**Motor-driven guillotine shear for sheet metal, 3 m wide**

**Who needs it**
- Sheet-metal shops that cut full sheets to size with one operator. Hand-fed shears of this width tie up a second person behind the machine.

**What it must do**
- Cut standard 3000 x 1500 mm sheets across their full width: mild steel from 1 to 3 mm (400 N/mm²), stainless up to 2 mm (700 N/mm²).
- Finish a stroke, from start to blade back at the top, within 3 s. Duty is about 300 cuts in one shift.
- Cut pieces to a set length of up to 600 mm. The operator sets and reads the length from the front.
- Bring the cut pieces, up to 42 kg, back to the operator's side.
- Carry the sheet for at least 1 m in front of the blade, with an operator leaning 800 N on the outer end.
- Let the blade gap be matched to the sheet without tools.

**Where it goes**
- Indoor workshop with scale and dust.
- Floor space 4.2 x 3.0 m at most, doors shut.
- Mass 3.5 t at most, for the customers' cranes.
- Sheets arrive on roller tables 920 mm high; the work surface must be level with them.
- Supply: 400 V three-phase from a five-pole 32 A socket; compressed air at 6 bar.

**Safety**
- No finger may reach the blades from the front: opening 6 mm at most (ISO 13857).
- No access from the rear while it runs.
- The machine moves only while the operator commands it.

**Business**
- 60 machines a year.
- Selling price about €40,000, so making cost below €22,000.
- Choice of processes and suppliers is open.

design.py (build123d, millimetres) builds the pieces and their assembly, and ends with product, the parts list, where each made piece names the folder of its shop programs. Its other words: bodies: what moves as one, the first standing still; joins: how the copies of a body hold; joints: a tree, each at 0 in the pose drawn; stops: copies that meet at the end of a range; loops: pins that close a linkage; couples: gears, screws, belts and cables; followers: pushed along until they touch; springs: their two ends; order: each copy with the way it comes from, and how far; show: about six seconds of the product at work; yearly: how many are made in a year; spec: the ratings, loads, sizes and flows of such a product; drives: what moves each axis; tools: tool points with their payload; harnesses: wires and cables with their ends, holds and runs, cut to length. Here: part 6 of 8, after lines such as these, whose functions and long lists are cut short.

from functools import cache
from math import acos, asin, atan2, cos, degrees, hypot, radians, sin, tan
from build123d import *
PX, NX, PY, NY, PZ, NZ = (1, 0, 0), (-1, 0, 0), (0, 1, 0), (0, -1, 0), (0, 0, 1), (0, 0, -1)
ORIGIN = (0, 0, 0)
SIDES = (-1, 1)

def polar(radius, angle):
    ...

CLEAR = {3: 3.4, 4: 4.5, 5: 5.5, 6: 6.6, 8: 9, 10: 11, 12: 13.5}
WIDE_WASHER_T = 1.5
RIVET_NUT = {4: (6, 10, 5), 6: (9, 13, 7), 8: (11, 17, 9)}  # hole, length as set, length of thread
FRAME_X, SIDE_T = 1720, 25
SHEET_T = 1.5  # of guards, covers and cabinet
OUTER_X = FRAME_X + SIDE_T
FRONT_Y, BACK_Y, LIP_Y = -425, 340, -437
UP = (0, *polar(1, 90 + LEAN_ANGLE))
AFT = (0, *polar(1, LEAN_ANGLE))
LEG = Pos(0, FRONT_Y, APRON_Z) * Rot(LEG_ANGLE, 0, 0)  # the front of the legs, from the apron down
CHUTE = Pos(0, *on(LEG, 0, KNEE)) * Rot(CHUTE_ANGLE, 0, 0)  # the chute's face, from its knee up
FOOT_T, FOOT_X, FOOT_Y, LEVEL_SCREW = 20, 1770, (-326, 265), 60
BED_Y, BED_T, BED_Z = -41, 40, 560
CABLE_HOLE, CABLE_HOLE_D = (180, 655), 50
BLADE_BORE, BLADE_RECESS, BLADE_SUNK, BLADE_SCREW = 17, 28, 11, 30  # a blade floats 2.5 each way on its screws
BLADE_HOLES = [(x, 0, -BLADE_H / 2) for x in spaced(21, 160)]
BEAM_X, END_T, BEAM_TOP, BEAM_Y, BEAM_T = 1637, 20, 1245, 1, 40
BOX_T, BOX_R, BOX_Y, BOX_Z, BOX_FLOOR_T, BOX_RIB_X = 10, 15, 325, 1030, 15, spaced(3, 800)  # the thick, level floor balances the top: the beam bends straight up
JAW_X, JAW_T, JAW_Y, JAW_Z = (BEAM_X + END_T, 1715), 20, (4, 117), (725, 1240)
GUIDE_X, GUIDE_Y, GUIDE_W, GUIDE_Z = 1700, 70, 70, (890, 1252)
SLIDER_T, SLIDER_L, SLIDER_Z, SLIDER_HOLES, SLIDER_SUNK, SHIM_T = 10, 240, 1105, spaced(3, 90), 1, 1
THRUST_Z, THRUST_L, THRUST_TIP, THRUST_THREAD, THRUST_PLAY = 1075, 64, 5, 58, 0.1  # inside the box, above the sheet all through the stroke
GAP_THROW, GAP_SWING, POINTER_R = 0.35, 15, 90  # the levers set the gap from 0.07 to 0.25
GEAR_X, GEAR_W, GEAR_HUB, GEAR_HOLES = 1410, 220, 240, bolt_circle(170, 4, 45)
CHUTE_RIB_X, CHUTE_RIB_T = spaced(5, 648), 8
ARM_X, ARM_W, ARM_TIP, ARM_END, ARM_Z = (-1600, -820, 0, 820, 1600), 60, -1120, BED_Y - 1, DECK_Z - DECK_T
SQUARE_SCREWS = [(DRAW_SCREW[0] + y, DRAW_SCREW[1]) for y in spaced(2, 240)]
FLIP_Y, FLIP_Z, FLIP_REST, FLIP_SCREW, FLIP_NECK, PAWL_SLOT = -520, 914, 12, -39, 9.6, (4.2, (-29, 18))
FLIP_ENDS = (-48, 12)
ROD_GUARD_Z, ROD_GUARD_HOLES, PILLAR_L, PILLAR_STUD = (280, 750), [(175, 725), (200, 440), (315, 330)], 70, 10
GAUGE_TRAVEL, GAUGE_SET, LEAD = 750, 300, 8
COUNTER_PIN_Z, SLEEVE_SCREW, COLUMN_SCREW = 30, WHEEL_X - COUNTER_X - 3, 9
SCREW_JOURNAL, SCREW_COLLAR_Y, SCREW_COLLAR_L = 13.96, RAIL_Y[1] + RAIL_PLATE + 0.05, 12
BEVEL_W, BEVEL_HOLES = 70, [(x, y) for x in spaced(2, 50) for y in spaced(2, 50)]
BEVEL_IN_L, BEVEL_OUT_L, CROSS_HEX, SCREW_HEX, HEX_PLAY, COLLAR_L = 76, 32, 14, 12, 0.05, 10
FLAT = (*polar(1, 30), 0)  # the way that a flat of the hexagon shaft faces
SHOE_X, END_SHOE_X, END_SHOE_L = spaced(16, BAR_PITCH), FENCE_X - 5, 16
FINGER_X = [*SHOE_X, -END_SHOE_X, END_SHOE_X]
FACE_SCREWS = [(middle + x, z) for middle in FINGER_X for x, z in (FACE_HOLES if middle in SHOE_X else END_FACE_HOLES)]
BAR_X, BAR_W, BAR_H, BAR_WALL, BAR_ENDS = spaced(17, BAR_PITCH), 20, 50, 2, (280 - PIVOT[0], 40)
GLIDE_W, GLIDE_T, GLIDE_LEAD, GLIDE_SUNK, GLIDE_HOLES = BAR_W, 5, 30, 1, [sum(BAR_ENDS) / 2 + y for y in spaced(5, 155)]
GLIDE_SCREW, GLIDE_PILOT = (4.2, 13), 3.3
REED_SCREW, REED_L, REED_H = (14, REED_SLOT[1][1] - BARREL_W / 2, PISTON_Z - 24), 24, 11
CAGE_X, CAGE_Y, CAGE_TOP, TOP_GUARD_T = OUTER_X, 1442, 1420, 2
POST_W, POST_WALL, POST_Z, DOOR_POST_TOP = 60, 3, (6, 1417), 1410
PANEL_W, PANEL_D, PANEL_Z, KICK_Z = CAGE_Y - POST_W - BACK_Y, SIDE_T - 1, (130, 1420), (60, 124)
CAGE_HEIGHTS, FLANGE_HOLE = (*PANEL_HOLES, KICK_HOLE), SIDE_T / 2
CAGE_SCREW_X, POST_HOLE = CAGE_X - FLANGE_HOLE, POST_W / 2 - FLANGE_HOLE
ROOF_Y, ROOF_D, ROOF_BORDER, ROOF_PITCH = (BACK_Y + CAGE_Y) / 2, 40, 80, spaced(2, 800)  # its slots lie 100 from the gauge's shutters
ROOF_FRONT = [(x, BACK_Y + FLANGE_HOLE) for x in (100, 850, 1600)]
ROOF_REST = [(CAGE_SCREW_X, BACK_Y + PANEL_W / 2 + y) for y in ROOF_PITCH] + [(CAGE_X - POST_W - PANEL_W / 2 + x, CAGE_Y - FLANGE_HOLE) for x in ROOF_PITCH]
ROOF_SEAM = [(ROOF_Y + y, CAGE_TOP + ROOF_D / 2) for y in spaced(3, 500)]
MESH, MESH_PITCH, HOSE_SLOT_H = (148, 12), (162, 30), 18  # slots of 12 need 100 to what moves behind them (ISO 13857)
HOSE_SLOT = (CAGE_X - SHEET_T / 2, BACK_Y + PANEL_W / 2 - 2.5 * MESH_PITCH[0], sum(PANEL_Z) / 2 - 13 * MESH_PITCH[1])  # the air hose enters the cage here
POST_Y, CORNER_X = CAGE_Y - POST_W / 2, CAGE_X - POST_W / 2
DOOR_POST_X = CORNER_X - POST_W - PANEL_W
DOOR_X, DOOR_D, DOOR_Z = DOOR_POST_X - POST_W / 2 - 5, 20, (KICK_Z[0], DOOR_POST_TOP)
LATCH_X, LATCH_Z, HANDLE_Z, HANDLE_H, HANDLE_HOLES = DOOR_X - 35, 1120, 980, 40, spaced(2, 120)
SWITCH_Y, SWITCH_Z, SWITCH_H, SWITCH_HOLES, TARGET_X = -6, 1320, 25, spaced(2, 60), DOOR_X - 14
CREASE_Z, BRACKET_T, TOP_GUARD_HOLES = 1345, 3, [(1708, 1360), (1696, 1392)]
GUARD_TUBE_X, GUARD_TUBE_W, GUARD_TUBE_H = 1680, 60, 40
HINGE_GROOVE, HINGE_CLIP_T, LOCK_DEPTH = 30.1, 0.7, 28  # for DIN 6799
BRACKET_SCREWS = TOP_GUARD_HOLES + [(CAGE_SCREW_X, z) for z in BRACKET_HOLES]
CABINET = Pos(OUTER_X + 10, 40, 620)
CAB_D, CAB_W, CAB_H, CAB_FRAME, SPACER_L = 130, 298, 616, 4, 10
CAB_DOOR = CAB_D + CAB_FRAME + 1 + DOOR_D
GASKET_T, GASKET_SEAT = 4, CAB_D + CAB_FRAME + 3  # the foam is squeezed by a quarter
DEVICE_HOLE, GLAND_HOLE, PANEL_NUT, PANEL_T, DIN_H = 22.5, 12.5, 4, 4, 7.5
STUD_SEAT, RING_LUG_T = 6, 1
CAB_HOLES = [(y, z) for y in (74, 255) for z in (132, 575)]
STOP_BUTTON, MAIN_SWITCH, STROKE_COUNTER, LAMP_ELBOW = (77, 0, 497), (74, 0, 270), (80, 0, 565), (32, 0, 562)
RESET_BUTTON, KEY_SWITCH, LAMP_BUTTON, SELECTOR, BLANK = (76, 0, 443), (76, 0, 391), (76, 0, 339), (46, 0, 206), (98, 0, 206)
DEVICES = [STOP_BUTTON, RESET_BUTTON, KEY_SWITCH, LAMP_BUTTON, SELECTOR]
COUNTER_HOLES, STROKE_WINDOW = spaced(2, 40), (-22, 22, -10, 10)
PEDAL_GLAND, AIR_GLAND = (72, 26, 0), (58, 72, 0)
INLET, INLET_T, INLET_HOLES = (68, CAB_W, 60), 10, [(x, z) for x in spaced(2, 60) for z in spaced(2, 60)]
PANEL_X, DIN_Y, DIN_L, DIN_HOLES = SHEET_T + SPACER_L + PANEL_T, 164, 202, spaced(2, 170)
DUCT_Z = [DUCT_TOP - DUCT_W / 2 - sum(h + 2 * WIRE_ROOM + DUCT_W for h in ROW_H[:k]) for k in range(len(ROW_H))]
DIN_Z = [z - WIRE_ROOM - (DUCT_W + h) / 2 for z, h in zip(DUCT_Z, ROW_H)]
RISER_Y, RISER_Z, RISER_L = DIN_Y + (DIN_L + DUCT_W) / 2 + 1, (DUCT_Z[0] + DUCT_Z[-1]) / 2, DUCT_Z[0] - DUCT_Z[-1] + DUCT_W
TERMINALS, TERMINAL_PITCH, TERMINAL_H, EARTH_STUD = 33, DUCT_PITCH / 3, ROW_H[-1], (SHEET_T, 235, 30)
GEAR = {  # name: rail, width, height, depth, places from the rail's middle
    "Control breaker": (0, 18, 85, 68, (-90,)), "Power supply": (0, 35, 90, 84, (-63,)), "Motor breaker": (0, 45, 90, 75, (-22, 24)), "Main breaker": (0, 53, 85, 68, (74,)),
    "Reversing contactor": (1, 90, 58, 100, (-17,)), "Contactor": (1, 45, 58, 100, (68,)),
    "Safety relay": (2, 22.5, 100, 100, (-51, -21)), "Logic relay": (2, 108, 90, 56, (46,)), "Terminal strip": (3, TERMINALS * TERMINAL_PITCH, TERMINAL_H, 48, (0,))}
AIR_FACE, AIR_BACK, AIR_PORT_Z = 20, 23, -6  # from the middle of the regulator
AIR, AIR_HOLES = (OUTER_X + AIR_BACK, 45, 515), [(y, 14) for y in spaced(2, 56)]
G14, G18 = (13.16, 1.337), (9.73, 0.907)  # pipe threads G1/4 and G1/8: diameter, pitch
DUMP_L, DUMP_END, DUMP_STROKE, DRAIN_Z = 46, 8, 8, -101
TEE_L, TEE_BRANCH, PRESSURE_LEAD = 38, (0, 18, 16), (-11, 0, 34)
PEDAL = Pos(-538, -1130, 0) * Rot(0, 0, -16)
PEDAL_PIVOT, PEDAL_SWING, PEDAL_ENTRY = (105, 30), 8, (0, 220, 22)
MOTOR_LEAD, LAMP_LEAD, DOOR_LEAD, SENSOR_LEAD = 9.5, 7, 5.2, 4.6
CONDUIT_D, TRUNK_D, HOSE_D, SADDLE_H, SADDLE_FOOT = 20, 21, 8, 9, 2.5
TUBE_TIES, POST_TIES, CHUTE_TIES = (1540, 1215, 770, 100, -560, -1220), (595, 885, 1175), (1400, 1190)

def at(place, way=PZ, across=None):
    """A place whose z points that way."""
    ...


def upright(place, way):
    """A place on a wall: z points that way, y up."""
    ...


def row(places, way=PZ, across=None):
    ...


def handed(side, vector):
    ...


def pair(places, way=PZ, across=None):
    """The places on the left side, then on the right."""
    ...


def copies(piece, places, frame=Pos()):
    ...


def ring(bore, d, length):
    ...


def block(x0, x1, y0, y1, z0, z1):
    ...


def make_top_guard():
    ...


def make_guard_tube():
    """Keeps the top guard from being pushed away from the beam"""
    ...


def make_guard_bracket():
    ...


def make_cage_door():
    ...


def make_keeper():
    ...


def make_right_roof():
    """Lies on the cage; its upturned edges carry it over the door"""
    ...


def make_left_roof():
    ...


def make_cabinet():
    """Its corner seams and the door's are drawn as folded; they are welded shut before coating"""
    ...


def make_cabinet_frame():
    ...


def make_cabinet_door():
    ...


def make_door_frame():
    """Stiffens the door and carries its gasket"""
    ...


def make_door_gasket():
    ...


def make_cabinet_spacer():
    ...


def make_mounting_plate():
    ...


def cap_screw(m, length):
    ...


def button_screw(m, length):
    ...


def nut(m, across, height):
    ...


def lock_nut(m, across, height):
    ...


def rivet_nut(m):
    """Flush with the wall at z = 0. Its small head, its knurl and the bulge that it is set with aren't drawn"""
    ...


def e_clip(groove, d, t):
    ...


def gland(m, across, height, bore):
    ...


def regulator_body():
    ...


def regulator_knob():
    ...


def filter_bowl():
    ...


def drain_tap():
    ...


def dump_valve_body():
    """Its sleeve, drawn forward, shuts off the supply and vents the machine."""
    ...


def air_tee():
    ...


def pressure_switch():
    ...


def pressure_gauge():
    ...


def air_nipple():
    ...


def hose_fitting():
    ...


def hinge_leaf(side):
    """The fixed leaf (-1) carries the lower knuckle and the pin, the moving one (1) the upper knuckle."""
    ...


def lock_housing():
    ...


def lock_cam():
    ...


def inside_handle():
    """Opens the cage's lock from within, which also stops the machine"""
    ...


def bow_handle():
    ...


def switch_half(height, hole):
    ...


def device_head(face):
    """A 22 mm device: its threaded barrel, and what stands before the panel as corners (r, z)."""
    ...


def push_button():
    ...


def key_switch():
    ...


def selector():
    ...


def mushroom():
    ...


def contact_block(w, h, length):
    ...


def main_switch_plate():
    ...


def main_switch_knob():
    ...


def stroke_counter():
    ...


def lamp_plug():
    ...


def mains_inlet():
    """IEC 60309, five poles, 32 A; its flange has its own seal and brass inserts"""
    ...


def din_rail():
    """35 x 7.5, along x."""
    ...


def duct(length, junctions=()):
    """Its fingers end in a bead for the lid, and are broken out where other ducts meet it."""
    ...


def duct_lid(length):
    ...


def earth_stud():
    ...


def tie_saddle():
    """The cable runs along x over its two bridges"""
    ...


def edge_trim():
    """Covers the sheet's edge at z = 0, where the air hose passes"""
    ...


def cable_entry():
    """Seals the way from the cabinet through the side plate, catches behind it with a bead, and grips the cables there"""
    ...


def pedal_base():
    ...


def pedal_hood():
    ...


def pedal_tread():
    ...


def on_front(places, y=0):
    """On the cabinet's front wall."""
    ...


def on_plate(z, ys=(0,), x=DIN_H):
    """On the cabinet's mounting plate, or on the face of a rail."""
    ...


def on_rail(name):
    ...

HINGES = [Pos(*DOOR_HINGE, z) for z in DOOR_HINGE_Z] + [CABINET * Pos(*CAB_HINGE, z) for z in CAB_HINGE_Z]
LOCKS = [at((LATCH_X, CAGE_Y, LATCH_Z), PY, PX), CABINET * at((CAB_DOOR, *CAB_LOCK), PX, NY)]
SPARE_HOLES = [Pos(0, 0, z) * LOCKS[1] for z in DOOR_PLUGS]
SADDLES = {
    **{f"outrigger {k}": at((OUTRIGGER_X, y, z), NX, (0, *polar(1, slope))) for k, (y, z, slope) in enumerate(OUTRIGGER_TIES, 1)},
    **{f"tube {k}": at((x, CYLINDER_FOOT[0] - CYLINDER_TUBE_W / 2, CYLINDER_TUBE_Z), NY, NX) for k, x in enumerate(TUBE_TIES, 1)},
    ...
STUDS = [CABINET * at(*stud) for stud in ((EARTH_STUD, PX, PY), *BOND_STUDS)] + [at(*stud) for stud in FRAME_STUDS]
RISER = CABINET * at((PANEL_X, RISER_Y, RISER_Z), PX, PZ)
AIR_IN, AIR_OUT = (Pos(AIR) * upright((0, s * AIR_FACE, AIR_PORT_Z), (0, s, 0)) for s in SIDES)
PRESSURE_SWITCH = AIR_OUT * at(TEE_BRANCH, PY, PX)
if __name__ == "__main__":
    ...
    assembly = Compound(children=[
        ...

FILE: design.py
        *copies(rivet_nut(4), row([(DOOR_POST_X - POST_W / 2, POST_Y + SWITCH_Y, SWITCH_Z + z) for z in SWITCH_HOLES], NX)),  # Latch post nut
        *copies(rivet_nut(4), row([(DOOR_POST_X, POST_Y - POST_W / 2, z) for z in POST_TIES], NY)),  # Latch post nut
        *copies(button_screw(6, 16), pair([(CAGE_SCREW_X, BACK_Y + SHEET_T, z) for z in CAGE_HEIGHTS], PY)),  # Cage screw
        *copies(button_screw(6, 16), pair([(CAGE_SCREW_X, BACK_Y + PANEL_W - SHEET_T, z) for z in CAGE_HEIGHTS], NY)),  # Cage screw
        *copies(button_screw(6, 16), pair([(CAGE_X - POST_W - SHEET_T, POST_Y + POST_HOLE, z) for z in CAGE_HEIGHTS], NX)),  # Cage screw
        *copies(button_screw(6, 16), pair([(DOOR_POST_X + POST_W / 2 + SHEET_T, POST_Y + POST_HOLE, z) for z in CAGE_HEIGHTS], PX)),  # Cage screw
        Pos(0, BACK_Y, CREASE_Z) * make_top_guard(),  # Top guard-1
        Pos(0, BACK_Y + TOP_GUARD_T + GUARD_TUBE_W / 2, CAGE_TOP - TOP_GUARD_T - GUARD_TUBE_H / 2) * make_guard_tube(),  # Guard tube-1
        *copies(rivet_nut(6), pair([(*hole, CAGE_TOP) for hole in ROOF_FRONT])),  # Guard tube nut
        *copies(make_guard_bracket(), [Pos(s * CAGE_SCREW_X, BACK_Y - BRACKET_T / 2, CREASE_Z) * Rot(0, 0, 90 - 90 * s) for s in SIDES]),  # Guard bracket
        *copies(ring(6.4, 30, WIDE_WASHER_T), pair([(x, BACK_Y - BRACKET_T, z) for x, z in BRACKET_SCREWS[:1]], NY)),  # Bracket washer
        *copies(button_screw(6, 16), pair([(x, BACK_Y - BRACKET_T - (0 if k else WIDE_WASHER_T), z) for k, (x, z) in enumerate(BRACKET_SCREWS)], NY)),  # Bracket screw
        *copies(lock_nut(6, 10, 7), pair([(x, BACK_Y + (TOP_GUARD_T if x < FRAME_X else SHEET_T), z) for x, z in BRACKET_SCREWS], PY)),  # Bracket nut
        upright((0, CAGE_Y, sum(DOOR_Z) / 2), NY) * make_cage_door(),  # Cage door-1
        *copies(hinge_leaf(-1), HINGES),  # Hinge fixed leaf
        *copies(hinge_leaf(1), HINGES),  # Hinge moving leaf
        *copies(e_clip(4, 9, HINGE_CLIP_T), [hinge * at((0, 0, HINGE_GROOVE), PZ, NY) for hinge in HINGES]),  # Hinge clip
        *copies(lock_housing(), LOCKS),  # Lock housing
        *copies(lock_cam(), LOCKS),  # Lock cam
        LOCKS[0] * at((0, 0, -LOCK_DEPTH), NZ, PX) * inside_handle(),  # Inside handle-1
        *copies(nut(22, 27, PANEL_NUT), [lock * at((0, 0, -SHEET_T), NZ, PY) for lock in LOCKS]),  # Lock nut
        Pos(DOOR_POST_X - POST_W / 2, CAGE_Y - DOOR_D, LATCH_Z) * make_keeper(),  # Keeper-1
        at((LATCH_X, CAGE_Y, HANDLE_Z), PY, PZ) * bow_handle(),  # Door handle-1
        *copies(button_screw(6, 12), row([(LATCH_X, CAGE_Y - SHEET_T, HANDLE_Z + z) for z in HANDLE_HOLES], NY)),  # Handle screw
        at((DOOR_POST_X - POST_W / 2, POST_Y + SWITCH_Y, SWITCH_Z), NX, PZ) * switch_half(SWITCH_H, CLEAR[4]),  # Door switch-1
        *copies(cap_screw(4, 35), row([(DOOR_POST_X - POST_W / 2 - SWITCH_H, POST_Y + SWITCH_Y, SWITCH_Z + z) for z in SWITCH_HOLES], NX)),  # Door switch screw
        at((TARGET_X, CAGE_Y - SHEET_T, SWITCH_Z), NY, PZ) * switch_half(20, 4),  # Switch target-1
        *copies(button_screw(4, 10), row([(TARGET_X, CAGE_Y, SWITCH_Z + z) for z in SWITCH_HOLES], PY)),  # Target screw
        Pos(-CAGE_X / 2, ROOF_Y, CAGE_TOP) * make_left_roof(),  # Left roof-1
        Pos(CAGE_X / 2, ROOF_Y, CAGE_TOP) * make_right_roof(),  # Right roof-1
        *copies(button_screw(6, 16), pair([(*hole, CAGE_TOP + SHEET_T) for hole in ROOF_FRONT + ROOF_REST]) + row([(SHEET_T, *hole) for hole in ROOF_SEAM], PX)),  # Roof screw
        *copies(lock_nut(6, 10, 7), pair([(*hole, CAGE_TOP - SHEET_T) for hole in ROOF_REST], NZ) + row([(-SHEET_T, *hole) for hole in ROOF_SEAM], NX)),  # Roof nut

        CABINET * make_cabinet(),  # Cabinet-1
        CABINET * Pos(CAB_D, 0, 0) * make_cabinet_frame(),  # Cabinet frame-1
        CABINET * upright((CAB_DOOR, CAB_W / 2, CAB_H / 2), NX) * make_cabinet_door(),  # Cabinet door-1
        CABINET * Pos(GASKET_SEAT, 0, 0) * make_door_frame(),  # Door frame-1
        CABINET * Pos(GASKET_SEAT, 0, 0) * make_door_gasket(),  # Door gasket-1
        *copies(make_cabinet_spacer(), row([(x, *hole) for x in (-SPACER_L, SHEET_T) for hole in CAB_HOLES], PX), CABINET),  # Cabinet spacer
        CABINET * Pos(PANEL_X, 0, 0) * make_mounting_plate(),  # Mounting plate-1
        *copies(button_screw(8, 40), row([(PANEL_X, *hole) for hole in CAB_HOLES], PX), CABINET),  # Cabinet screw
        *copies(din_rail(), [place for z in DIN_Z for place in on_plate(z, x=0)]),  # DIN rail
        *copies(duct(DIN_L), [place for z in DUCT_Z for place in on_plate(z, x=0)]),  # Wiring duct
        RISER * duct(RISER_L, [z - RISER_Z for z in DUCT_Z]),  # Riser duct-1
        *copies(duct_lid(DIN_L), [place for z in DUCT_Z for place in on_plate(z, x=0)]),  # Duct lid
        RISER * duct_lid(RISER_L),  # Riser lid-1
        *copies(button_screw(4, 8), [place for z in (*DIN_Z, *DUCT_Z) for place in on_plate(z, DIN_HOLES, 1)] + [RISER * Pos(x, 0, 1) for x in DIN_HOLES]),  # Panel screw
        *on_rail("Motor breaker"),  # Motor breaker
        *on_rail("Control breaker"),  # Control breaker
        *on_rail("Main breaker"),  # Main breaker
        *on_rail("Power supply"),  # Power supply
        *on_rail("Contactor"),  # Contactor
        *on_rail("Reversing contactor"),  # Reversing contactor
        *on_rail("Safety relay"),  # Safety relay
        *on_rail("Logic relay"),  # Logic relay
        *on_rail("Terminal strip"),  # Terminal strip
        *copies(earth_stud(), STUDS),  # Earth stud
        *copies(nut(6, 10, 5.2), [stud * Pos(0, 0, STUD_SEAT + RING_LUG_T) for stud in STUDS]),  # Earth nut
        *copies(device_head([(30, 0), (30, 2), (15, 5), (15, 16), (8, 16), (8, 0), (0, 0)]), on_front([STOP_BUTTON])),  # Stop collar
        *copies(mushroom(), on_front([STOP_BUTTON])),  # Stop mushroom
        *copies(push_button(), on_front([RESET_BUTTON])),  # Reset button
        *copies(key_switch(), on_front([KEY_SWITCH])),  # Key switch
        *copies(push_button(), on_front([LAMP_BUTTON])),  # Lamp button
        *copies(selector(), on_front([SELECTOR])),  # Selector
        *copies(contact_block(30, 42, 44), on_front(DEVICES, SHEET_T)),  # Contact block
        *copies(device_head([(15, 0), (15, 2), (12, 4), (0, 4)]), on_front([BLANK]) + SPARE_HOLES),  # Blanking plug
        *copies(nut(22, 27, PANEL_NUT), on_front([BLANK], SHEET_T + PANEL_NUT) + [place * at((0, 0, -SHEET_T), NZ, PY) for place in SPARE_HOLES]),  # Lock nut
        *copies(main_switch_plate(), on_front([MAIN_SWITCH])),  # Main switch plate
        *copies(main_switch_knob(), on_front([MAIN_SWITCH])),  # Main switch knob
        *copies(contact_block(50, 64, 55), on_front([MAIN_SWITCH], SHEET_T)),  # Main switch body
        *copies(block(-25, 25, 34, 50, 0, 1.5), on_front([MAIN_SWITCH])),  # Switch legend
        *copies(block(-15, 15, -35, -16, 0, 1.5), on_front([SELECTOR])),  # Selector legend
        *copies(stroke_counter(), on_front([STROKE_COUNTER])),  # Stroke counter
        *copies(block(*STROKE_WINDOW, 3, 3.8), on_front([STROKE_COUNTER])),  # Stroke display
        *copies(button_screw(3, 10), on_front([(STROKE_COUNTER[0], 0, STROKE_COUNTER[2] + z) for z in COUNTER_HOLES], -4)),  # Counter screw
        *copies(nut(3, 5.5, 2.4), row([(STROKE_COUNTER[0], SHEET_T, STROKE_COUNTER[2] + z) for z in COUNTER_HOLES], PY), CABINET),  # Counter nut
        *copies(lamp_plug(), on_front([LAMP_ELBOW])),  # Lamp plug
        on_front([LAMP_ELBOW], SHEET_T + PANEL_NUT)[0] * nut(12, 17, PANEL_NUT),  # Lamp nut-2
        *copies(gland(25, 30, 28, CONDUIT_D), [CABINET * at(PEDAL_GLAND, NZ), PEDAL * at(PEDAL_ENTRY, PY)]),  # Conduit gland
        CABINET * Pos(PEDAL_GLAND) * Pos(0, 0, SHEET_T) * nut(25, 30, 5),  # Gland nut-1
        CABINET * at(AIR_GLAND, NZ) * gland(12, 15, 18, SENSOR_LEAD),  # Lead gland-1
        CABINET * Pos(AIR_GLAND) * Pos(0, 0, SHEET_T) * nut(12, 17, PANEL_NUT),  # Lead gland nut-1
        CABINET * upright(INLET, PY) * mains_inlet(),  # Mains inlet-1
        *copies(button_screw(5, 10), row([(INLET[0] + x, CAB_W - SHEET_T, INLET[2] + z) for x, z in INLET_HOLES], NY), CABINET),  # Inlet screw
        at((OUTER_X + SPACER_L + SHEET_T, *CABLE_HOLE), NX) * cable_entry(),  # Cable entry-1
        *copies(tie_saddle(), SADDLES.values()),  # Tie saddle
        *copies(button_screw(4, 12), [place * Pos(0, 0, SADDLE_FOOT) for place in SADDLES.values()]),  # Saddle screw

        Pos(AIR) * regulator_body(),  # Regulator body-1
        Pos(AIR) * regulator_knob(),  # Regulator knob-1
        Pos(AIR) * filter_bowl(),  # Filter bowl-1
        Pos(AIR) * Pos(0, 0, DRAIN_Z) * drain_tap(),  # Drain tap-1
        *copies(button_screw(5, 12), row([(-AIR_FACE, *hole) for hole in AIR_HOLES], PX), Pos(AIR)),  # Regulator screw
        Pos(AIR) * at((AIR_FACE, 0, 0), PX) * pressure_gauge(),  # Pressure gauge-1
        AIR_IN * dump_valve_body(),  # Dump valve body-1
        AIR_IN * Pos(0, 0, DUMP_END) * ring(18.1, 30, DUMP_L - 2 * DUMP_END - DUMP_STROKE),  # Dump valve sleeve-1
        AIR_IN * Pos(0, 0, DUMP_L) * air_nipple(),  # Air nipple-1
        AIR_OUT * air_tee(),  # Air tee-1
        PRESSURE_SWITCH * pressure_switch(),  # Pressure switch-1
        AIR_OUT * Pos(0, 0, TEE_L) * hose_fitting(),  # Hose fitting-1
        *copies(edge_trim(), [at((0, 0, s * HOSE_SLOT_H / 2), (0, 0, -s), PX) for s in SIDES], Pos(HOSE_SLOT)),  # Edge trim
        PEDAL * pedal_base(),  # Pedal base-1
        PEDAL * pedal_hood(),  # Pedal hood-1
        PEDAL * Pos(0, *PEDAL_PIVOT) * pedal_tread(),  # Pedal tread-1
    ])


# ---------------------------------------------------------------- product

WHITE, BLUE, BLACK = "#e6e6e8 paint", "#0a86c4 paint", "black plastic"
S235, S355, DC01, C45, WEAR_STEEL = "mild steel S235", "structural steel S355", "steel DC01", "steel C45", "wear steel 450 HB"
ALLOY, STAINLESS, BRONZE, GALVANISED = "alloy steel 42CrMo4", "stainless steel 304", "bronze CuSn12", "galvanised steel DX51D"
HANDS = ((1, -1, "Left"), (2, 1, "Right"))  # copy number, side, name


def made(material, finish, *names):
    return {name: {"folder": name.lower().replace(" ", "_"), "material": material, "finish": finish} for name in names}


def standard(size, *names):
    return {name: {"bought": size, "finish": "zinc steel"} for name in names}


def unit(name, finish, material, grams, *threads):
    return {"bought": name, "finish": finish, "material": material, "grams": grams, **({"threads": list(threads)} if threads else {})}


def thread(male, d, pitch, start, way, length):
    return {"male": male, "d": d, "pitch": pitch, "from": list(start), "to": [a + length * b for a, b in zip(start, way)]}


def each(name, count, first=1):
    return [f"{name}-{n}" for n in range(first, first + count)]


def lot(name, count, k):
    """The k-th lot of so many copies."""
    return each(name, count, (k - 1) * count + 1)


def joined(how, one, *others):
    return [[other, one, how] for other in others]


def put(names, way=None, travel=None):
    step = {"put": [names] if isinstance(names, str) else names}
    return {**step, "from": list(way), "travel": travel} if way else step


def put_along(names, *moves):
    return {**put(names), "path": [[length * a for a in way] for way, length in moves]}


def put_each(names, way, travel):
    return [put(name, way, travel) for name in names]


def put_sides(name, way, travel, count=1, skip=0):
    """The left lot, then the right one, each from its own side."""
    return [step for k, s, _ in HANDS for step in put_each(lot(name, count, k + skip), handed(s, way), travel)]


def lead_sides(name, count, skip, *moves):
    return [put_along(lot(name, count, k + skip), *[(handed(s, way), length) for way, length in moves]) for k, s, _ in HANDS]

def put_saddles(*kinds):
    return [put(f"{name}-{k}", Plane(place).z_dir, 30) for k, (label, place) in enumerate(SADDLES.items(), 1) if label.startswith(kinds) for name in ("Tie saddle", "Saddle screw")]


def group(name, *steps):
    return {"group": name, "steps": list(steps)}


def joint(name, kind, parent, place, axis, span=None, **more):
    """Each joint moves the body of its own name."""
    return {"name": name, "type": kind, "on": parent, "moves": name, "at": list(place), "axis": list(axis), **({"range": list(span)} if span else {}), **more}


def stop(name, value, *between):
    return {"joint": name, "at": value, "between": list(between)}


GEARMOTOR = "bevel gearbox 57:1 with hollow shaft 60 and brake motor 400 V 3 kW 1430 rpm, rectifier for DC-side switching"
MAIN_BEARING = "sealed spherical roller bearing BS2-2212, 60 x 110 x 34"
BEVEL_BOX = "bevel gearbox 70 mm, 1:1, hexagon hollow shafts"
LEAD_SCREW = "lead screw Tr20x8 P4, ends machined, with round bronze nut"
CYLINDER = "air cylinder ISO 15552, 50 x 125, with sensor slots, rear clevis, fork and throttles"
COUNTER = "digital position indicator, hollow shaft 14, with its own cell"
REGULATOR = "filter regulator G1/4, 0.5 to 10 bar, with bracket"
DUMP_VALVE = "3/2 hand slide valve G1/4"
FOOT_SWITCH = "hooded safety foot switch, two channels, 24 V 3 A"
ISOLATOR = "lockable rotary handle for main switch"
STOP_HEAD = "emergency stop button 22 mm, latching"
HINGE, LOCK = "weld-on hinge 60 x 40 with grooved pin", "quarter-turn lock M22"
ARMS = ["Left squaring arm-1", *each("Support arm", 3), "Right squaring arm-1"]
POSTS = [*each("Corner post", 2), "Hinge post-1", "Latch post-1"]
SHOES, FACES = ([*each(f"Stop {name}", len(SHOE_X)), *each(f"End {name}", 2)] for name in ("shoe", "face"))
HEADS = ["Reset button-1", "Key switch-1", "Lamp button-1", "Selector-1", "Blanking plug-1"]
SWITCHGEAR = [[copy for name, (rail, *_, places) in GEAR.items() if rail == k for copy in each(name, len(places))] for k in range(len(DIN_Z))]
GAUGE_RANGE = (-GAUGE_SET, GAUGE_TRAVEL - GAUGE_SET)
GAP_SHIFT = GAP_THROW * sin(radians(GAP_SWING))
FLIP_RANGE = (ARM_TIP - FLIP_Y - FLIP_ENDS[0], BED_Y - FLIP_Y - 20)
FORE, DOWN = tuple(-a for a in AFT), tuple(-a for a in UP)
LEG_OUT, CHUTE_UP, CHUTE_OUT = tuple(-Plane(LEG).y_dir), tuple(Plane(CHUTE).y_dir), tuple(Plane(CHUTE).z_dir)
CHUTE_UNDER = tuple(-a for a in CHUTE_OUT)

PIECES = {
    **made(S355, WHITE, "Left side", "Right side", "Bed plate", "Left bearing plate", "Right bearing plate", "Torque pin", "Beam plate", "Beam end", "Left front jaw", "Right front jaw",
           "Left rear jaw", "Right rear jaw", "Cheek", "Pull rod", "Torque tube", "Tube flange", "Torque arm", "Torque boss", "Left cap", "Right cap", "Hold down block"),
    **made(S235, WHITE, "Foot", "Deck", "Apron", "Table rib", "Table floor", "Crown boss", "Crown tie", "Crown strut", "Front tube", "Chute tube", "Lifting boss",
           "Bearing web", "Rod lug", "Rod boss", "Stay", "Base tube", "Chute rib", "Block collar", "Beam box", "Beam floor", "Beam rib", "Rail pad", "Rail flange", "Rail end", "Gauge arm",
           "Outrigger", "Cylinder tube", "Cylinder lug", "Corner post", "Hinge post", "Latch post", "Post foot", "Keeper",
           "Pivot tube", "Pivot plug", "Support bar", "Fork lug", "Guard tube", "Guard bracket", "Cabinet frame", "Cabinet spacer", "End guard"),
    **made(DC01, WHITE, "Left leg cover", "Right leg cover", "Left chute", "Right chute", "Chute wall", "Cage panel", "Kick rail", "Top guard", "Cage door", "Cabinet", "Cabinet door",
           "Door frame", "Shaft guard", "Gear cover", "Left jaw cover", "Right jaw cover", "Shutter", "Rod guard", "Rod shutter", "Left roof", "Right roof"),
    **made(C45, WHITE, "Bearing housing"),
    **made(S235, BLUE, "Hold down plate", "Hold down foot", "Hood", "Hood end", "Lift lug", "Left squaring arm", "Support arm", "Right squaring arm",
           "Left fence", "Right fence", "Column", "Column base", "Stop tube", "Stop finger", "Stop shoe", "End shoe"),
    **made(DC01, BLUE, "Column cover"),
    **made(S235, "zinc steel", "Switch cam", "Sensor bracket", "Lever hub", "Pointer", "Clip", "Pulley spacer", "Spring seat", "Fitting ring", "Outrigger packer"),
    **made(C45, "blackened steel", "Bearing cover", "Bearing ring", "Bearing spacer", "Shaft sleeve", "Coupling hub", "Lifter", "Guide block", "Stop block", "Stop pawl",
           "Locating ring", "Carriage"),
    **made(C45, "steel", "Eccentric", "Guide bar", "Wheel shaft", "Cross shaft", "Idler pin", "Pivot pin"),
    **made(C45, "chrome", "Hold down rod", "Gauge rail"),
    **made(ALLOY, "steel", "Crank shaft", "Wrist pin", "Gap shaft"),
    **made("tool steel D2", "steel", "Blade"), **made(WEAR_STEEL, "steel", "Stop face", "End face"),
    **made(BRONZE, "bronze", "Big end bush", "Small end bush", "Slider", "Gib", "Thrust screw"),
    **made("felt", "grey felt", "Felt wiper"),
    **made(STAINLESS, "stainless steel", "Side guard", "Scale", "Outer table plate", "Inner table plate", "Plate peg", "Slider shim"),
    **made(GALVANISED, "zinc steel", "Stop plate", "Mounting plate"),
    **made("aluminium 6061-T6", "black anodised aluminium", "Shaft clamp"), **made("aluminium 6061-T6", WHITE, "Plate bearer"),
    **made("acetal (POM)", BLACK, "End cap", "Glide strip", "Bar ramp"),
    **made("rubber NBR", "black rubber", "Rubber strip"),
    **made("foam", "black rubber", "Door gasket"),
    **made("PC", "clear", "Sight strip"),

    **standard("ISO4017 M16x60", "Levelling screw"), **standard("ISO4017 M12x35", "Torque arm screw"), **standard("ISO4017 M12x30", "Outrigger screw"),
    **standard("ISO4017 M8x25", "Clip screw", "Stop plate screw"), **standard("ISO4017 M6x16", "Idler screw"),
    **standard("ISO4762 M12x45", "Flange screw"), **standard("ISO4762 M10x55", "Block screw"), **standard("ISO4762 M10x35", "Guide block screw", "Cap screw"),
    **standard("ISO4762 M10x30", "Rail flange screw"), **standard("ISO4762 M10x25", "Lifter screw"), **standard("ISO4762 M8x130", "Draw screw"), **standard("ISO4762 M8x55", "Bearing cover screw"), **standard("ISO4762 M8x40", "End guard screw"),
    **standard("ISO4762 M8x25", "Gauge arm screw"), **standard("ISO4762 M6x16", "Column screw", "Pivot screw", "Arm screw"),
    **standard("ISO4762 M5x20", "Clamp screw"), **standard("ISO4762 M5x12", "Wheel screw"), **standard("ISO4762 M4x35", "Door switch screw"), **standard("ISO4762 M4x30", "Valve screw"),
    **standard("ISO10642 M12x35", "Rail screw"), **standard("ISO10642 M8x20", "Housing screw"), **standard("ISO10642 M6x25", "Fence screw"),
    **standard("ISO10642 M6x20", "Slider screw", "Bevel screw"), **standard("ISO10642 M6x16", "Ring screw"), **standard("ISO10642 M5x40", "End cap screw"),
    **standard("ISO10642 M4x12", "Plate screw"), **standard("ISO10642 M4x10", "Face screw"),
    **standard("ISO7380 M8x40", "Cabinet screw"), **standard("ISO7380 M5x12", "Regulator screw", "Rod shutter screw"), **standard("ISO7380 M5x10", "Inlet screw", "Gear cover screw", "Column cover screw"),
    **standard("ISO7380 M6x20", "Chute screw"), **standard("ISO7380 M6x16", "Cover screw", "Sensor screw", "Leg screw", "Cage screw", "Bracket screw", "Shaft guard screw", "Roof screw"),
    **standard("ISO7380 M6x12", "Side guard screw", "Jaw cover screw", "Hood screw", "Handle screw", "Rod guard screw"),
    **standard("ISO7380 M4x12", "Saddle screw", "Sight strip screw"), **standard("ISO7380 M4x10", "Target screw"), **standard("ISO7380 M4x8", "Panel screw"),
    **standard("ISO4026 M3x8", "Table sensor screw"), **standard("ISO7380 M3x10", "Counter screw"),
    **standard("ISO4026 M16x50", "Crown screw"), **standard("ISO4026 M5x8", "Collar screw"), **standard("ISO4026 M4x4", "Sleeve screw"), **standard("ISO4026 M16x35", "Gib screw"),
    **standard("ISO4026 M10x16", "Key screw"), **standard("ISO4026 M8x30", "Wrist screw"), **standard("ISO4026 M6x16", "Cam screw"), **standard("ISO4026 M6x6", "End collar screw"),
    **standard("ISO4026 M6x8", "Lead nut screw"), **standard("ISO4026 M5x16", "Stop screw"), **standard("ISO4026 M5x10", "Pulley screw"),
    **standard("ISO7040 M16", "Spring nut"), **standard("ISO4035 M20", "Thrust nut"), **standard("ISO4035 M16", "Levelling nut", "Gib nut"),
    **standard("ISO4035 M10", "Squaring nut"), **standard("ISO7040 M6", "Bracket nut", "Roof nut"), **standard("ISO4032 M6", "Earth nut"), **standard("ISO4032 M3", "Counter nut"),
    **standard("ISO7089 M12", "Outrigger washer", "Blade washer"), **standard("ISO7089 M8", "Stop plate washer"), **standard("ISO7089 M6", "Idler washer"),
    **standard("ISO2338 12x45", "Flange dowel"), **standard("ISO2338 8x14", "Arm dowel"), **standard("ISO2338 6x20", "Limit pin"), **standard("ISO2338 3x8", "Pawl pin"),
    **standard("DIN6799 4", "Hinge clip"), **standard("DIN6799 8", "Idler clip"), **standard("DIN6799 10", "Foot pin clip"), **standard("DIN6799 12", "Fork pin clip"),
    **standard("BEARING 6000", "Idler inner", "Idler outer"),

    "Gearmotor case": unit(GEARMOTOR, "#5d6b78 paint", "cast iron", 118000, *[thread(False, 12, 1.75, (s * GEAR_W / 2, *hole), handed(s, NX), 24) for s in SIDES for hole in GEAR_HOLES]),
    "Gearmotor shaft": unit(GEARMOTOR, "steel", "steel", 7000),
    "Main bearing outer": unit(MAIN_BEARING, "steel", "steel", 800), "Main bearing inner": unit(MAIN_BEARING, "steel", "steel", 350),
    "Hub key": unit("parallel key DIN 6885 A 18 x 11 x 80", "steel", "steel", 118), "Drive key": unit("parallel key DIN 6885 A 18 x 11 x 200", "steel", "steel", 305),
    "Coupling key": unit("parallel key DIN 6885 A 18 x 11 x 110", "steel", "steel", 165),
    "Rod pin": unit("slotted pin ISO 8752, 8 x 36", "blackened steel", "steel", 9), "Lever pin": unit("slotted pin ISO 8752, 5 x 32", "blackened steel", "steel", 3),
    "Wheel key": unit("parallel key DIN 6885 A 5 x 5 x 25", "steel", "steel", 5),
    "Rail wiper": unit("wiper ring 50 x 60 x 7", "black rubber", "rubber NBR", 16), "Rod bush": unit("wrapped PTFE-lined bush 20 x 23 x 30", "bronze", "bronze", 23),
    "Carriage bush": unit("wrapped PTFE-lined bush 50 x 55 x 30", "bronze", "bronze", 95), "Pivot bush": unit("flanged bronze bush 25 x 32 x 22.5", "bronze", "bronze", 58),
    "Column bush": unit("flanged bronze bush 14 x 20 x 7", "bronze", "bronze", 11), "Screw bush": unit("flanged bronze bush 14 x 20 x 17", "bronze", "bronze", 22),
    "Torque bush": unit("steel-sleeved elastic bush 40 x 70 x 70", "blackened steel", "steel", 680),
    "Squaring screw": unit("adjusting stud M10x100 with hexagon socket", "zinc steel", "steel", 52, thread(True, 10, 1.5, ORIGIN, NZ, 100)),
    "Grease nipple": unit("grease nipple DIN 71412 M6", "zinc steel", "steel", 3, thread(True, 6, 1, ORIGIN, NZ, 5)),
    "Crank sensor": unit("two-wire inductive sensor M18x1, 24 V, 8 mm", "nickel", "brass", 45, thread(True, 18, 1, ORIGIN, NZ, 45)),
    "Sensor nut": unit("sensor nut M18x1", "nickel", "brass", 8, thread(False, 18, 1, ORIGIN, PZ, 4)),
    "Ball handle": unit("lever handle M10 with ball knob 35", BLACK, "steel", 90, thread(True, 10, 1.5, ORIGIN, NZ, 14)),
    "Wing screw": unit("wing screw M8x12, 64 across", "#e8401c plastic", "steel", 20, thread(True, 8, 1.25, (0, 0, 12), NZ, 12)),
    "Hold down spring": unit("compression spring, wire 6.3, outside 35, free length 165, 48 N/mm", "blackened steel", "spring steel", 350),
    "Cut line lamp": unit("LED light bar 3265 long, 24 V 30 W", "aluminium", "aluminium", 700),
    "Pulley": unit("timing pulley 28-5M-15, bore 14", "aluminium", "aluminium", 90, thread(False, 5, 0.8, (7, 0, 0), PX, 12)),
    "Toothed belt": unit("timing belt 525-5M-15", "black rubber", "rubber", 30),
    "End collar": unit("set collar DIN 705 A, 14 x 25 x 12", "blackened steel", "steel", 30, thread(False, 6, 1, (7, 0, SCREW_COLLAR_L / 2), PX, 5.5)),
    "Guide dowel": unit("pull dowel ISO 8735, 8 x 40", "steel", "steel", 14), "Outrigger dowel": unit("pull dowel ISO 8735, 8 x 30", "steel", "steel", 10),
    "Pivot shims": unit("pack of shim rings DIN 988, 25 x 35 x 4", "steel", "steel", 15),
    "Blade screw": unit("low head socket screw DIN 7984 M12x30, 10.9", "blackened steel", "steel", 36, thread(True, 12, 1.75, ORIGIN, NZ, BLADE_SCREW)),
    "Guard pillar": unit("hexagon spacer M6, 70 long, with stud", "zinc steel", "steel", 80, thread(True, 6, 1, ORIGIN, NZ, PILLAR_STUD), thread(False, 6, 1, (0, 0, PILLAR_L), NZ, PILLAR_STUD + 2)),
    "Journal bush": unit("wrapped PTFE-lined bush 20 x 23 x 20", "bronze", "bronze", 15), "Guide bush": unit("wrapped bronze bush 25 x 28 x 50, with grease pockets", "bronze", "bronze", 52),
    "Glide screw": unit("countersunk tapping screw ISO 7050, 4.2 x 13", "zinc steel", "steel", 1.3, thread(True, GLIDE_SCREW[0], -1.4, (0, 0, -GLIDE_SCREW[1]), PZ, 10.5)),
    **{name: unit(f"knurled blind rivet nut M{m}, flush head", "zinc steel", "steel", grams, thread(False, m, pitch, (0, 0, -RIVET_NUT[m][1]), PZ, RIVET_NUT[m][2]))
       for m, pitch, grams, *names in ((4, 0.7, 1, "Latch post nut"), (6, 1, 3.5, "Cage nut", "Chute nut", "Leg nut", "Guard tube nut"), (8, 1.25, 5.5, "Stop plate nut")) for name in names},
    "Buffer": unit("rubber buffer profile 15 x 30 x 600, 40 Shore A", "black rubber", "rubber NBR", 320), "Edge trim": unit("self-adhesive edge trim for sheet 1.5, 144 long", BLACK, "PVC", 4),
    "Clamp lever": unit("adjustable clamp lever M6x50", BLACK, "steel", 70, thread(True, 6, 1, ORIGIN, NZ, 50)),
    "Counter case": unit(COUNTER, BLACK, "PA6", 220), "Counter sleeve": unit(COUNTER, "blackened steel", "steel", 140, thread(False, 4, 0.7, (7, 0, SLEEVE_SCREW), PX, 4)),
    "Handwheel": unit("two-spoke handwheel 200 with revolving handle, bore 14", BLACK, "aluminium", 1050),
    "Wheel washer": unit("washer 5.3 x 20 x 1.5", "zinc steel", "steel", 3), "Bracket washer": unit("washer 6.4 x 30 x 1.5", "zinc steel", "steel", 8),
    "Shaft collar": unit("set collar for hexagon 14", "blackened steel", "steel", 35, thread(False, 5, 0.8, (*polar(CROSS_HEX / 2, 30), COLLAR_L / 2), FLAT, 7)),
    "Bevel case": unit(BEVEL_BOX, "aluminium", "aluminium", 900, *[thread(False, 6, 1, (*hole, BEVEL_W / 2), NZ, 14) for hole in BEVEL_HOLES]),
    "Bevel input": unit(BEVEL_BOX, "steel", "steel", 215), "Bevel output": unit(BEVEL_BOX, "steel", "steel", 125),
    "Lead screw": unit(LEAD_SCREW, "steel", "steel", 2260), "Lead nut": unit(LEAD_SCREW, "bronze", "bronze", 260),
    "Cylinder barrel": unit(CYLINDER, "aluminium", "aluminium", 1750), "Cylinder rod": unit(CYLINDER, "chrome", "steel", 950),
    "Foot pin": unit("clevis pin 12 x 64 with groove", "zinc steel", "steel", 62), "Fork pin": unit("clevis pin 16 x 36 with groove", "zinc steel", "steel", 65),
    "Table sensor": unit("reed switch for the T-slot of air cylinders, 24 V", BLACK, "PA6", 6, thread(False, 3, 0.5, (0, 0, 1), PZ, REED_H - 1)),
    "Valve": unit("5/3 solenoid valve G1/8, centre vented, 24 V 3 W, with twin pilot check valve, push-in fittings and silencers", "aluminium", "aluminium", 420),
    "Post cap": unit("ribbed tube plug 60 x 60", "#e6e6e8 plastic", "LDPE", 14), "Bar plug": unit("ribbed tube plug 50 x 20", BLACK, "LDPE", 3),
    "Hinge fixed leaf": unit(f"{HINGE}, pin half", WHITE, "steel", 60), "Hinge moving leaf": unit(f"{HINGE}, socket half", WHITE, "steel", 50),
    "Lock housing": unit(LOCK, "chrome", "zinc", 40, thread(True, 22, 1.5, ORIGIN, NZ, 18)), "Lock cam": unit(LOCK, "zinc steel", "steel", 45, thread(False, 6, 1, (0, 0, -LOCK_DEPTH), PZ, 16)),
    "Inside handle": unit("T-handle 60 with stud M6x12", "#c0281e plastic", "PA6", 18, thread(True, 6, 1, ORIGIN, NZ, 12)),
    "Type plate": unit("self-adhesive type plate 95 x 125", "aluminium", "aluminium", 16),
    "Lock nut": unit("panel nut M22x1.5", "zinc steel", "steel", 8, thread(False, 22, 1.5, ORIGIN, PZ, 4)),
    "Door handle": unit("bow handle 120", BLACK, "PA6", 55, *[thread(False, 6, 1, (x, 0, 0), PZ, 14) for x in HANDLE_HOLES]),
    "Door switch": unit("coded safety interlock switch 24 V", "#c0281e plastic", "PBT", 80),
    "Switch target": unit("coded actuator for the safety switch", "#c0281e plastic", "PBT", 50, *[thread(False, 4, 0.7, (x, 0, 0), PZ, 10) for x in SWITCH_HOLES]),
    "DIN rail": unit(f"DIN rail 35 x 7.5 x {DIN_L}", "zinc steel", "steel", 69), "Wiring duct": unit(f"slotted wiring duct 25 x 60 x {DIN_L}", "grey plastic", "PVC", 24),
    "Riser duct": unit(f"slotted wiring duct 25 x 60 x {RISER_L:g}", "grey plastic", "PVC", 55),
    "Duct lid": unit(f"lid for wiring duct 25 x {DIN_L}", "grey plastic", "PVC", 10), "Riser lid": unit(f"lid for wiring duct 25 x {RISER_L:g}", "grey plastic", "PVC", 22),
    "Earth stud": unit("weld-on earth stud M6x12", "copper", "steel", 9, thread(True, 6, 1, (0, 0, STUD_SEAT), PZ, 12)),
    "Main breaker": unit("circuit breaker, three poles, 400 V 16 A, curve D", "grey plastic", "PA6", 360),
    "Motor breaker": unit("motor circuit breaker 400 V, 5.5 to 8 A", "grey plastic", "PA6", 280),
    "Control breaker": unit("circuit breaker, one pole and neutral, 230 V 4 A", "grey plastic", "PA6", 120),
    "Power supply": unit("power supply 230 V to 24 V 60 W", "aluminium", "aluminium", 330),
    "Contactor": unit("contactor 400 V 16 A, coil 24 V, with a front block of two make contacts", "grey plastic", "PA6", 275),
    "Reversing contactor": unit("interlocked pair of reversing contactors 400 V 16 A, coils 24 V, each with a front block of two make contacts", "grey plastic", "PA6", 560),
    "Safety relay": unit("safety relay 24 V", "#f2c200 plastic", "PA6", 190), "Logic relay": unit("logic relay 24 V, 12 inputs, 8 outputs", "grey plastic", "PA6", 280),
    "Terminal strip": unit(f"terminal strip, {TERMINALS} ways, 4 mm2", "grey plastic", "PA6", 270),
    "Stop collar": unit(STOP_HEAD, "#f5b400 plastic", "PA6", 25, thread(True, 22, 1.5, ORIGIN, NZ, 14)), "Stop mushroom": unit(STOP_HEAD, "#e01818 plastic", "PA6", 20),
    **{name: unit(what, finish, "PA6", 20, thread(True, 22, 1.5, ORIGIN, NZ, 14)) for name, what, finish in (
        ("Reset button", "illuminated push button head 22 mm", "grey plastic"), ("Key switch", "key switch head 22 mm", "dark grey plastic"),
        ("Lamp button", "push button head 22 mm", BLACK), ("Selector", "selector head 22 mm", BLACK), ("Blanking plug", "blanking plug 22 mm", "#dfe3ea plastic"))},
    "Contact block": unit("contact block 24 V 6 A with ring nut", "dark grey plastic", "PA6", 35, thread(False, 22, 1.5, ORIGIN, NZ, 14)),
    "Main switch plate": unit(ISOLATOR, "#f5c800 plastic", "PA6", 35, thread(True, 22, 1.5, ORIGIN, NZ, 14)), "Main switch knob": unit(ISOLATOR, "#d81818 plastic", "PA6", 40),
    "Main switch body": unit("main switch, three poles, 400 V 32 A, with ring nut", "dark grey plastic", "PA6", 170, thread(False, 22, 1.5, ORIGIN, NZ, 14)),
    "Switch legend": unit("legend plate 50 x 16", "white plastic", "ABS", 1), "Selector legend": unit("legend plate 30 x 19", "grey plastic", "ABS", 1),
    "Stroke counter": unit("panel stroke counter 24 V", BLACK, "ABS", 60), "Stroke display": unit("panel stroke counter 24 V", "light grey plastic", "PC", 1),
    "Counter display": unit(COUNTER, "light grey plastic", "PC", 1),
    "Lamp plug": unit("angled plug on a panel socket M12, two poles, 24 V 4 A", "grey plastic", "PA6", 15, thread(True, 12, 1.5, ORIGIN, NZ, 8)),
    **{name: unit(f"cable gland M12 for cable {d}", "grey plastic", "PA6", 4, thread(True, 12, 1.5, ORIGIN, NZ, 8)) for name, d in (("Lamp gland", LAMP_LEAD), ("Lead gland", SENSOR_LEAD))},
    **{name: unit("gland nut M12x1.5", "grey plastic", "PA6", 1, thread(False, 12, 1.5, ORIGIN, PZ, 4)) for name in ("Lamp nut", "Lead gland nut")},
    "Cable entry": unit("cable entry grommet 50", "black rubber", "rubber", 45), "Tie saddle": unit("screw-on saddle for cable ties", BLACK, "PA6", 3),
    "Edge grommet": unit("push-on edge grommet, open, for cable 10", BLACK, "PA6", 1.6),
    "Conduit gland": unit("conduit gland M25", "nickel", "brass", 60, thread(True, 25, 1.5, ORIGIN, NZ, 8)),
    "Gland nut": unit("gland nut M25x1.5", "nickel", "brass", 12, thread(False, 25, 1.5, ORIGIN, PZ, 5)),
    "Mains inlet": unit("CEE appliance inlet, five poles, 400 V 32 A", "#c0281e plastic", "PA6", 240, *[thread(False, 5, 0.8, (*hole, 0), PZ, INLET_T) for hole in INLET_HOLES]),
    "Regulator body": unit(REGULATOR, "aluminium", "aluminium", 220, thread(False, *G18, (AIR_FACE, 0, 0), NX, 9),
                           *[thread(False, 28, 1.5, (0, 0, z), PZ, 10) for z in (-26, 10)], *[thread(False, *G14, (0, s * AIR_FACE, AIR_PORT_Z), (0, -s, 0), 13) for s in SIDES]),
    "Regulator knob": unit(REGULATOR, "#0a78d0 plastic", "PA6", 60, thread(True, 28, 1.5, (0, 0, 10), PZ, 10)),
    "Filter bowl": unit(REGULATOR, "clear", "PC", 50, thread(True, 28, 1.5, (0, 0, -26), PZ, 10), thread(False, 5, 0.8, (0, 0, DRAIN_Z), PZ, 6)),
    "Drain tap": unit(REGULATOR, "#0a78d0 plastic", "PA6", 2, thread(True, 5, 0.8, ORIGIN, PZ, 5)),
    "Dump valve body": unit(DUMP_VALVE, "nickel", "brass", 85, thread(True, *G14, ORIGIN, NZ, 9), thread(False, *G14, (0, 0, DUMP_L), NZ, 11)),
    "Dump valve sleeve": unit(DUMP_VALVE, "black anodised aluminium", "aluminium", 25),
    "Air tee": unit("tee fitting G1/4 with branch G1/8", "nickel", "brass", 90, thread(True, *G14, ORIGIN, NZ, 9), thread(False, *G14, (0, 0, TEE_L), NZ, 11),
                    thread(False, *G18, TEE_BRANCH, NY, 10)),
    "Pressure switch": unit("pressure switch G1/8, 24 V, closes at 5 bar", "nickel", "brass", 70, thread(True, *G18, ORIGIN, NZ, 9)),
    "Pressure gauge": unit("pressure gauge 40 mm, 0 to 10 bar, G1/8", BLACK, "ABS", 60, thread(True, *G18, ORIGIN, NZ, 8)),
    "Air nipple": unit("air coupling plug G1/4", "brass", "brass", 22, thread(True, *G14, ORIGIN, NZ, 9)),
    "Hose fitting": unit("push-in fitting G1/4 for hose 8", "nickel", "brass", 20, thread(True, *G14, ORIGIN, NZ, 9)),
    "Pedal base": unit(FOOT_SWITCH, "black paint", "aluminium", 650, thread(False, 25, 1.5, PEDAL_ENTRY, NY, 10)),
    "Pedal hood": unit(FOOT_SWITCH, "#d8141c paint", "aluminium", 850), "Pedal tread": unit(FOOT_SWITCH, BLACK, "PA6", 70),
}

# Threads that carry a locknut too
PIECES["Foot"]["threads"] = [thread(False, 16, 2, (0, 0, -FOOT_T / 2), PZ, FOOT_T)]
PIECES["Beam end"]["threads"] = [thread(False, 20, 2.5, (-END_T / 2, GUIDE_Y, THRUST_Z), PX, END_T)]
PIECES["Thrust screw"]["threads"] = [thread(True, 20, 2.5, (0, 0, THRUST_TIP), PZ, THRUST_THREAD - THRUST_TIP)]
for _, s, hand in HANDS:
    PIECES[f"{hand} rear jaw"]["threads"] = [thread(False, 16, 2, (0, 0, z), NY, JAW_T) for z in SLIDER_HOLES]
    PIECES[f"{hand} side"]["threads"] = [thread(False, 10, 1.5, (0, *hole), handed(s, PX), SIDE_T) for hole in SQUARE_SCREWS]

BODIES = {
    "frame": [],
    "crank": [*each("Crank shaft", 2), *each("Main bearing inner", 4), *each("Coupling key", 2), *each("Drive key", 2), *each("Hub key", 4), *each("Eccentric", 2), *each("Key screw", 2),
              *each("Shaft sleeve", 2), *each("Gearmotor shaft", 2), *each("Coupling hub", 2), *each("Tube flange", 2), "Torque tube-1", *each("Flange screw", 12),
              *each("Flange dowel", 4), *each("Fitting ring", 2), *each("Bearing spacer", 4), *each("Locating ring", 2), *each("Ring screw", 6), "Switch cam-1", "Cam screw-1"],
    "beam": ["Beam plate-1", "Beam box-1", "Beam floor-1", *each("Beam end", 2), "Left front jaw-1", "Right front jaw-1", "Left rear jaw-1", "Right rear jaw-1", *each("Cheek", 2),
             *each("Wrist pin", 2), *each("Wrist screw", 2), *each("Slider", 2), *each("Slider screw", 6), *each("Gib", 2), *each("Gib screw", 6), *each("Gib nut", 6),
             *each("Beam rib", len(BOX_RIB_X)), *each("Grease nipple", 4, 3), *each("Felt wiper", 8), *each("Gear cover", 2), *each("Gear cover screw", 8),
             *each("Lifting boss", 2), *each("Rod shutter", 2), *each("Rod shutter screw", 4),
             *each("Slider shim", 2), *each("Thrust screw", 2), *each("Thrust nut", 2), *each("Rail pad", 2), *each("Lifter", 2), *each("Lifter screw", 4), "Blade-2", *lot("Blade screw", len(BLADE_HOLES), 2),
             *lot("Blade washer", len(BLADE_HOLES), 2),
             "Column-1", "Column base-1", *each("Column screw", 4), "Column cover-1", "Column cover screw-1", *each("Column bush", 2), "Toothed belt-1",
             "Idler pin-1", *each("Idler inner", 2), "Idler clip-1", "Idler washer-1", "Idler screw-1", *each("Side guard", 2), *each("Side guard screw", 6), *each("Shutter", 2),
             "Shaft clamp-1", *each("Clamp screw", 2), "Counter case-1", "Counter display-1", *each("Bevel case", 2), *each("Bevel screw", 8),
             *each("Rail flange", 2), *each("Rail flange screw", 8), *each("Gauge rail", 2), *each("Rail end", 2), *each("Rail screw", 8), *each("Screw bush", 2)],
    "hold-down": ["Hold down plate-1", "Hold down foot-1", "Rubber strip-1", "Hood-1", *each("Hood end", 2), "Stay-7", "Hood screw-1", *each("Lift lug", 2),
                  "Cut line lamp-1", "Lamp gland-1", "Lamp nut-1", "Sight strip-1", *each("Sight strip screw", 4), *each("Hold down block", 2), *each("Block screw", 4), *each("Hold down rod", 2), *each("Rod pin", 2),
                  *each("Block collar", 2), *each("Spring seat", 2), *each("Spring nut", 2)],
    "handwheel": ["Wheel shaft-1", *each("Pulley spacer", 2), "Pulley-2", "Pulley screw-2", "Counter sleeve-1", "Sleeve screw-1", "Wheel key-1",
                  "Handwheel-1", "Wheel washer-1", "Wheel screw-1"],
    "gauge lock": ["Clamp lever-1"],
    "cross shaft": ["Cross shaft-1", "Pulley-1", "Pulley screw-1", *each("Shaft collar", 2), *each("Collar screw", 2), *each("Bevel input", 2)],
    "gauge": [*each("Carriage", 2), *each("Carriage bush", 4), *each("Rail wiper", 4), *each("Lead nut", 2), *each("Lead nut screw", 2), *each("Gauge arm", 2), *each("Gauge arm screw", 8),
              *lot("Grease nipple", 2, 4), "Stop tube-1", *each("Stop finger", len(FINGER_X)), *SHOES, *FACES, *each("Face screw", len(FACE_SCREWS))],
    "support table": ["Pivot tube-1", *each("Pivot plug", 2), *each("Pivot bush", 2), *each("Support bar", len(BAR_X)), *each("Bar plug", len(BAR_X)), *each("Bar ramp", len(BAR_X)),
                      *each("Glide strip", len(BAR_X)), *each("Glide screw", len(BAR_X) * len(GLIDE_HOLES)), *each("Fork lug", 2)],
    "cage door": ["Cage door-1", *each("Hinge moving leaf", 2), "Lock housing-1", "Lock nut-1", "Door handle-1", *each("Handle screw", 2), "Switch target-1", *each("Target screw", 2)],
    "cage lock": ["Lock cam-1", "Inside handle-1"],
    "cabinet door": ["Cabinet door-1", "Door frame-1", "Door gasket-1", "Earth stud-3", "Earth nut-3", *lot("Hinge moving leaf", 2, 2), "Lock housing-2", "Lock nut-2",
                     *each("Blanking plug", 2, 2), *each("Lock nut", 2, 4)],
    "cabinet lock": ["Lock cam-2"],
    "main switch": ["Main switch knob-1"], "stop button": ["Stop mushroom-1"], "pedal": ["Pedal tread-1"], "dump valve": ["Dump valve sleeve-1"],
}

JOINS = [
    *joined("weld", "Bed plate-1", "Deck-1", "Crown strut-1", *each("Crown tie", 2), *each("Table rib", 4)),
    *joined("weld", "Deck-1", "Apron-1", *each("Table rib", 4), *each("Rod boss", 2)),
    *joined("weld", "Apron-1", *each("Table rib", 4)), *joined("weld", "Crown boss-1", *each("Crown tie", 2)),
    *joined("weld", "Table floor-1", "Bed plate-1", "Apron-1", *each("Table rib", 4)),
    *[join for tube in ("Base tube-1", "Chute tube-1") for join in joined("weld", tube, *each("Chute rib", len(CHUTE_RIB_X)))],
    *joined("press", "Deck-1", *each("Arm dowel", 5)), *joined("press", f"Chute rib-{len(CHUTE_RIB_X)}", "Edge grommet-1"),
    *joined("weld", "Torque tube-1", *each("Tube flange", 2)),
    *joined("weld", "Beam box-1", "Beam plate-1", "Beam floor-1", *each("Rail pad", 2), *each("Lifting boss", 2), *each("Beam rib", len(BOX_RIB_X))),
    *joined("weld", "Beam floor-1", "Beam plate-1", *each("Beam rib", len(BOX_RIB_X))),
    *joined("weld", "Hold down plate-1", "Hold down foot-1", "Hood-1", "Stay-7", *each("Lift lug", 2)),
    *joined("weld", "Hood-1", *each("Hood end", 2)),
    *joined("glue", "Hold down plate-1", "Rubber strip-1", "Cut line lamp-1"), *joined("glue", "Hold down foot-1", "Rubber strip-1"),
    *joined("weld", "Column-1", "Column base-1"), *joined("press", "Idler pin-1", *each("Idler inner", 2)),
    *joined("weld", "Stop tube-1", *each("Gauge arm", 2), *each("Stop finger", len(FINGER_X))), *[[name, f"Stop finger-{k}", "weld"] for k, name in enumerate(SHOES, 1)],
    *joined("weld", "Cylinder tube-1", *each("Outrigger", 2), *each("Cylinder lug", 2)),
    *joined("weld", "Pivot tube-1", *each("Pivot plug", 2), *each("Fork lug", 2), *each("Support bar", len(BAR_X))),
    *joined("weld", "Top guard-1", "Guard tube-1"), *joined("glue", "Right side-1", "Type plate-1"),
    *[[f"Bar plug-{k}", f"Support bar-{k}", "press"] for k in range(1, len(BAR_X) + 1)],
    *joined("weld", "Hinge post-1", *each("Hinge fixed leaf", 2)), *joined("weld", "Cage door-1", *each("Hinge moving leaf", 2)), *joined("weld", "Latch post-1", "Keeper-1"),
    *joined("weld", "Cabinet-1", "Cabinet frame-1", *each("Earth stud", 2), *each("Cabinet spacer", 8), *lot("Hinge fixed leaf", 2, 2)),
    *joined("weld", "Cabinet door-1", "Door frame-1", "Earth stud-3", *lot("Hinge moving leaf", 2, 2)), *joined("glue", "Door frame-1", "Door gasket-1"),
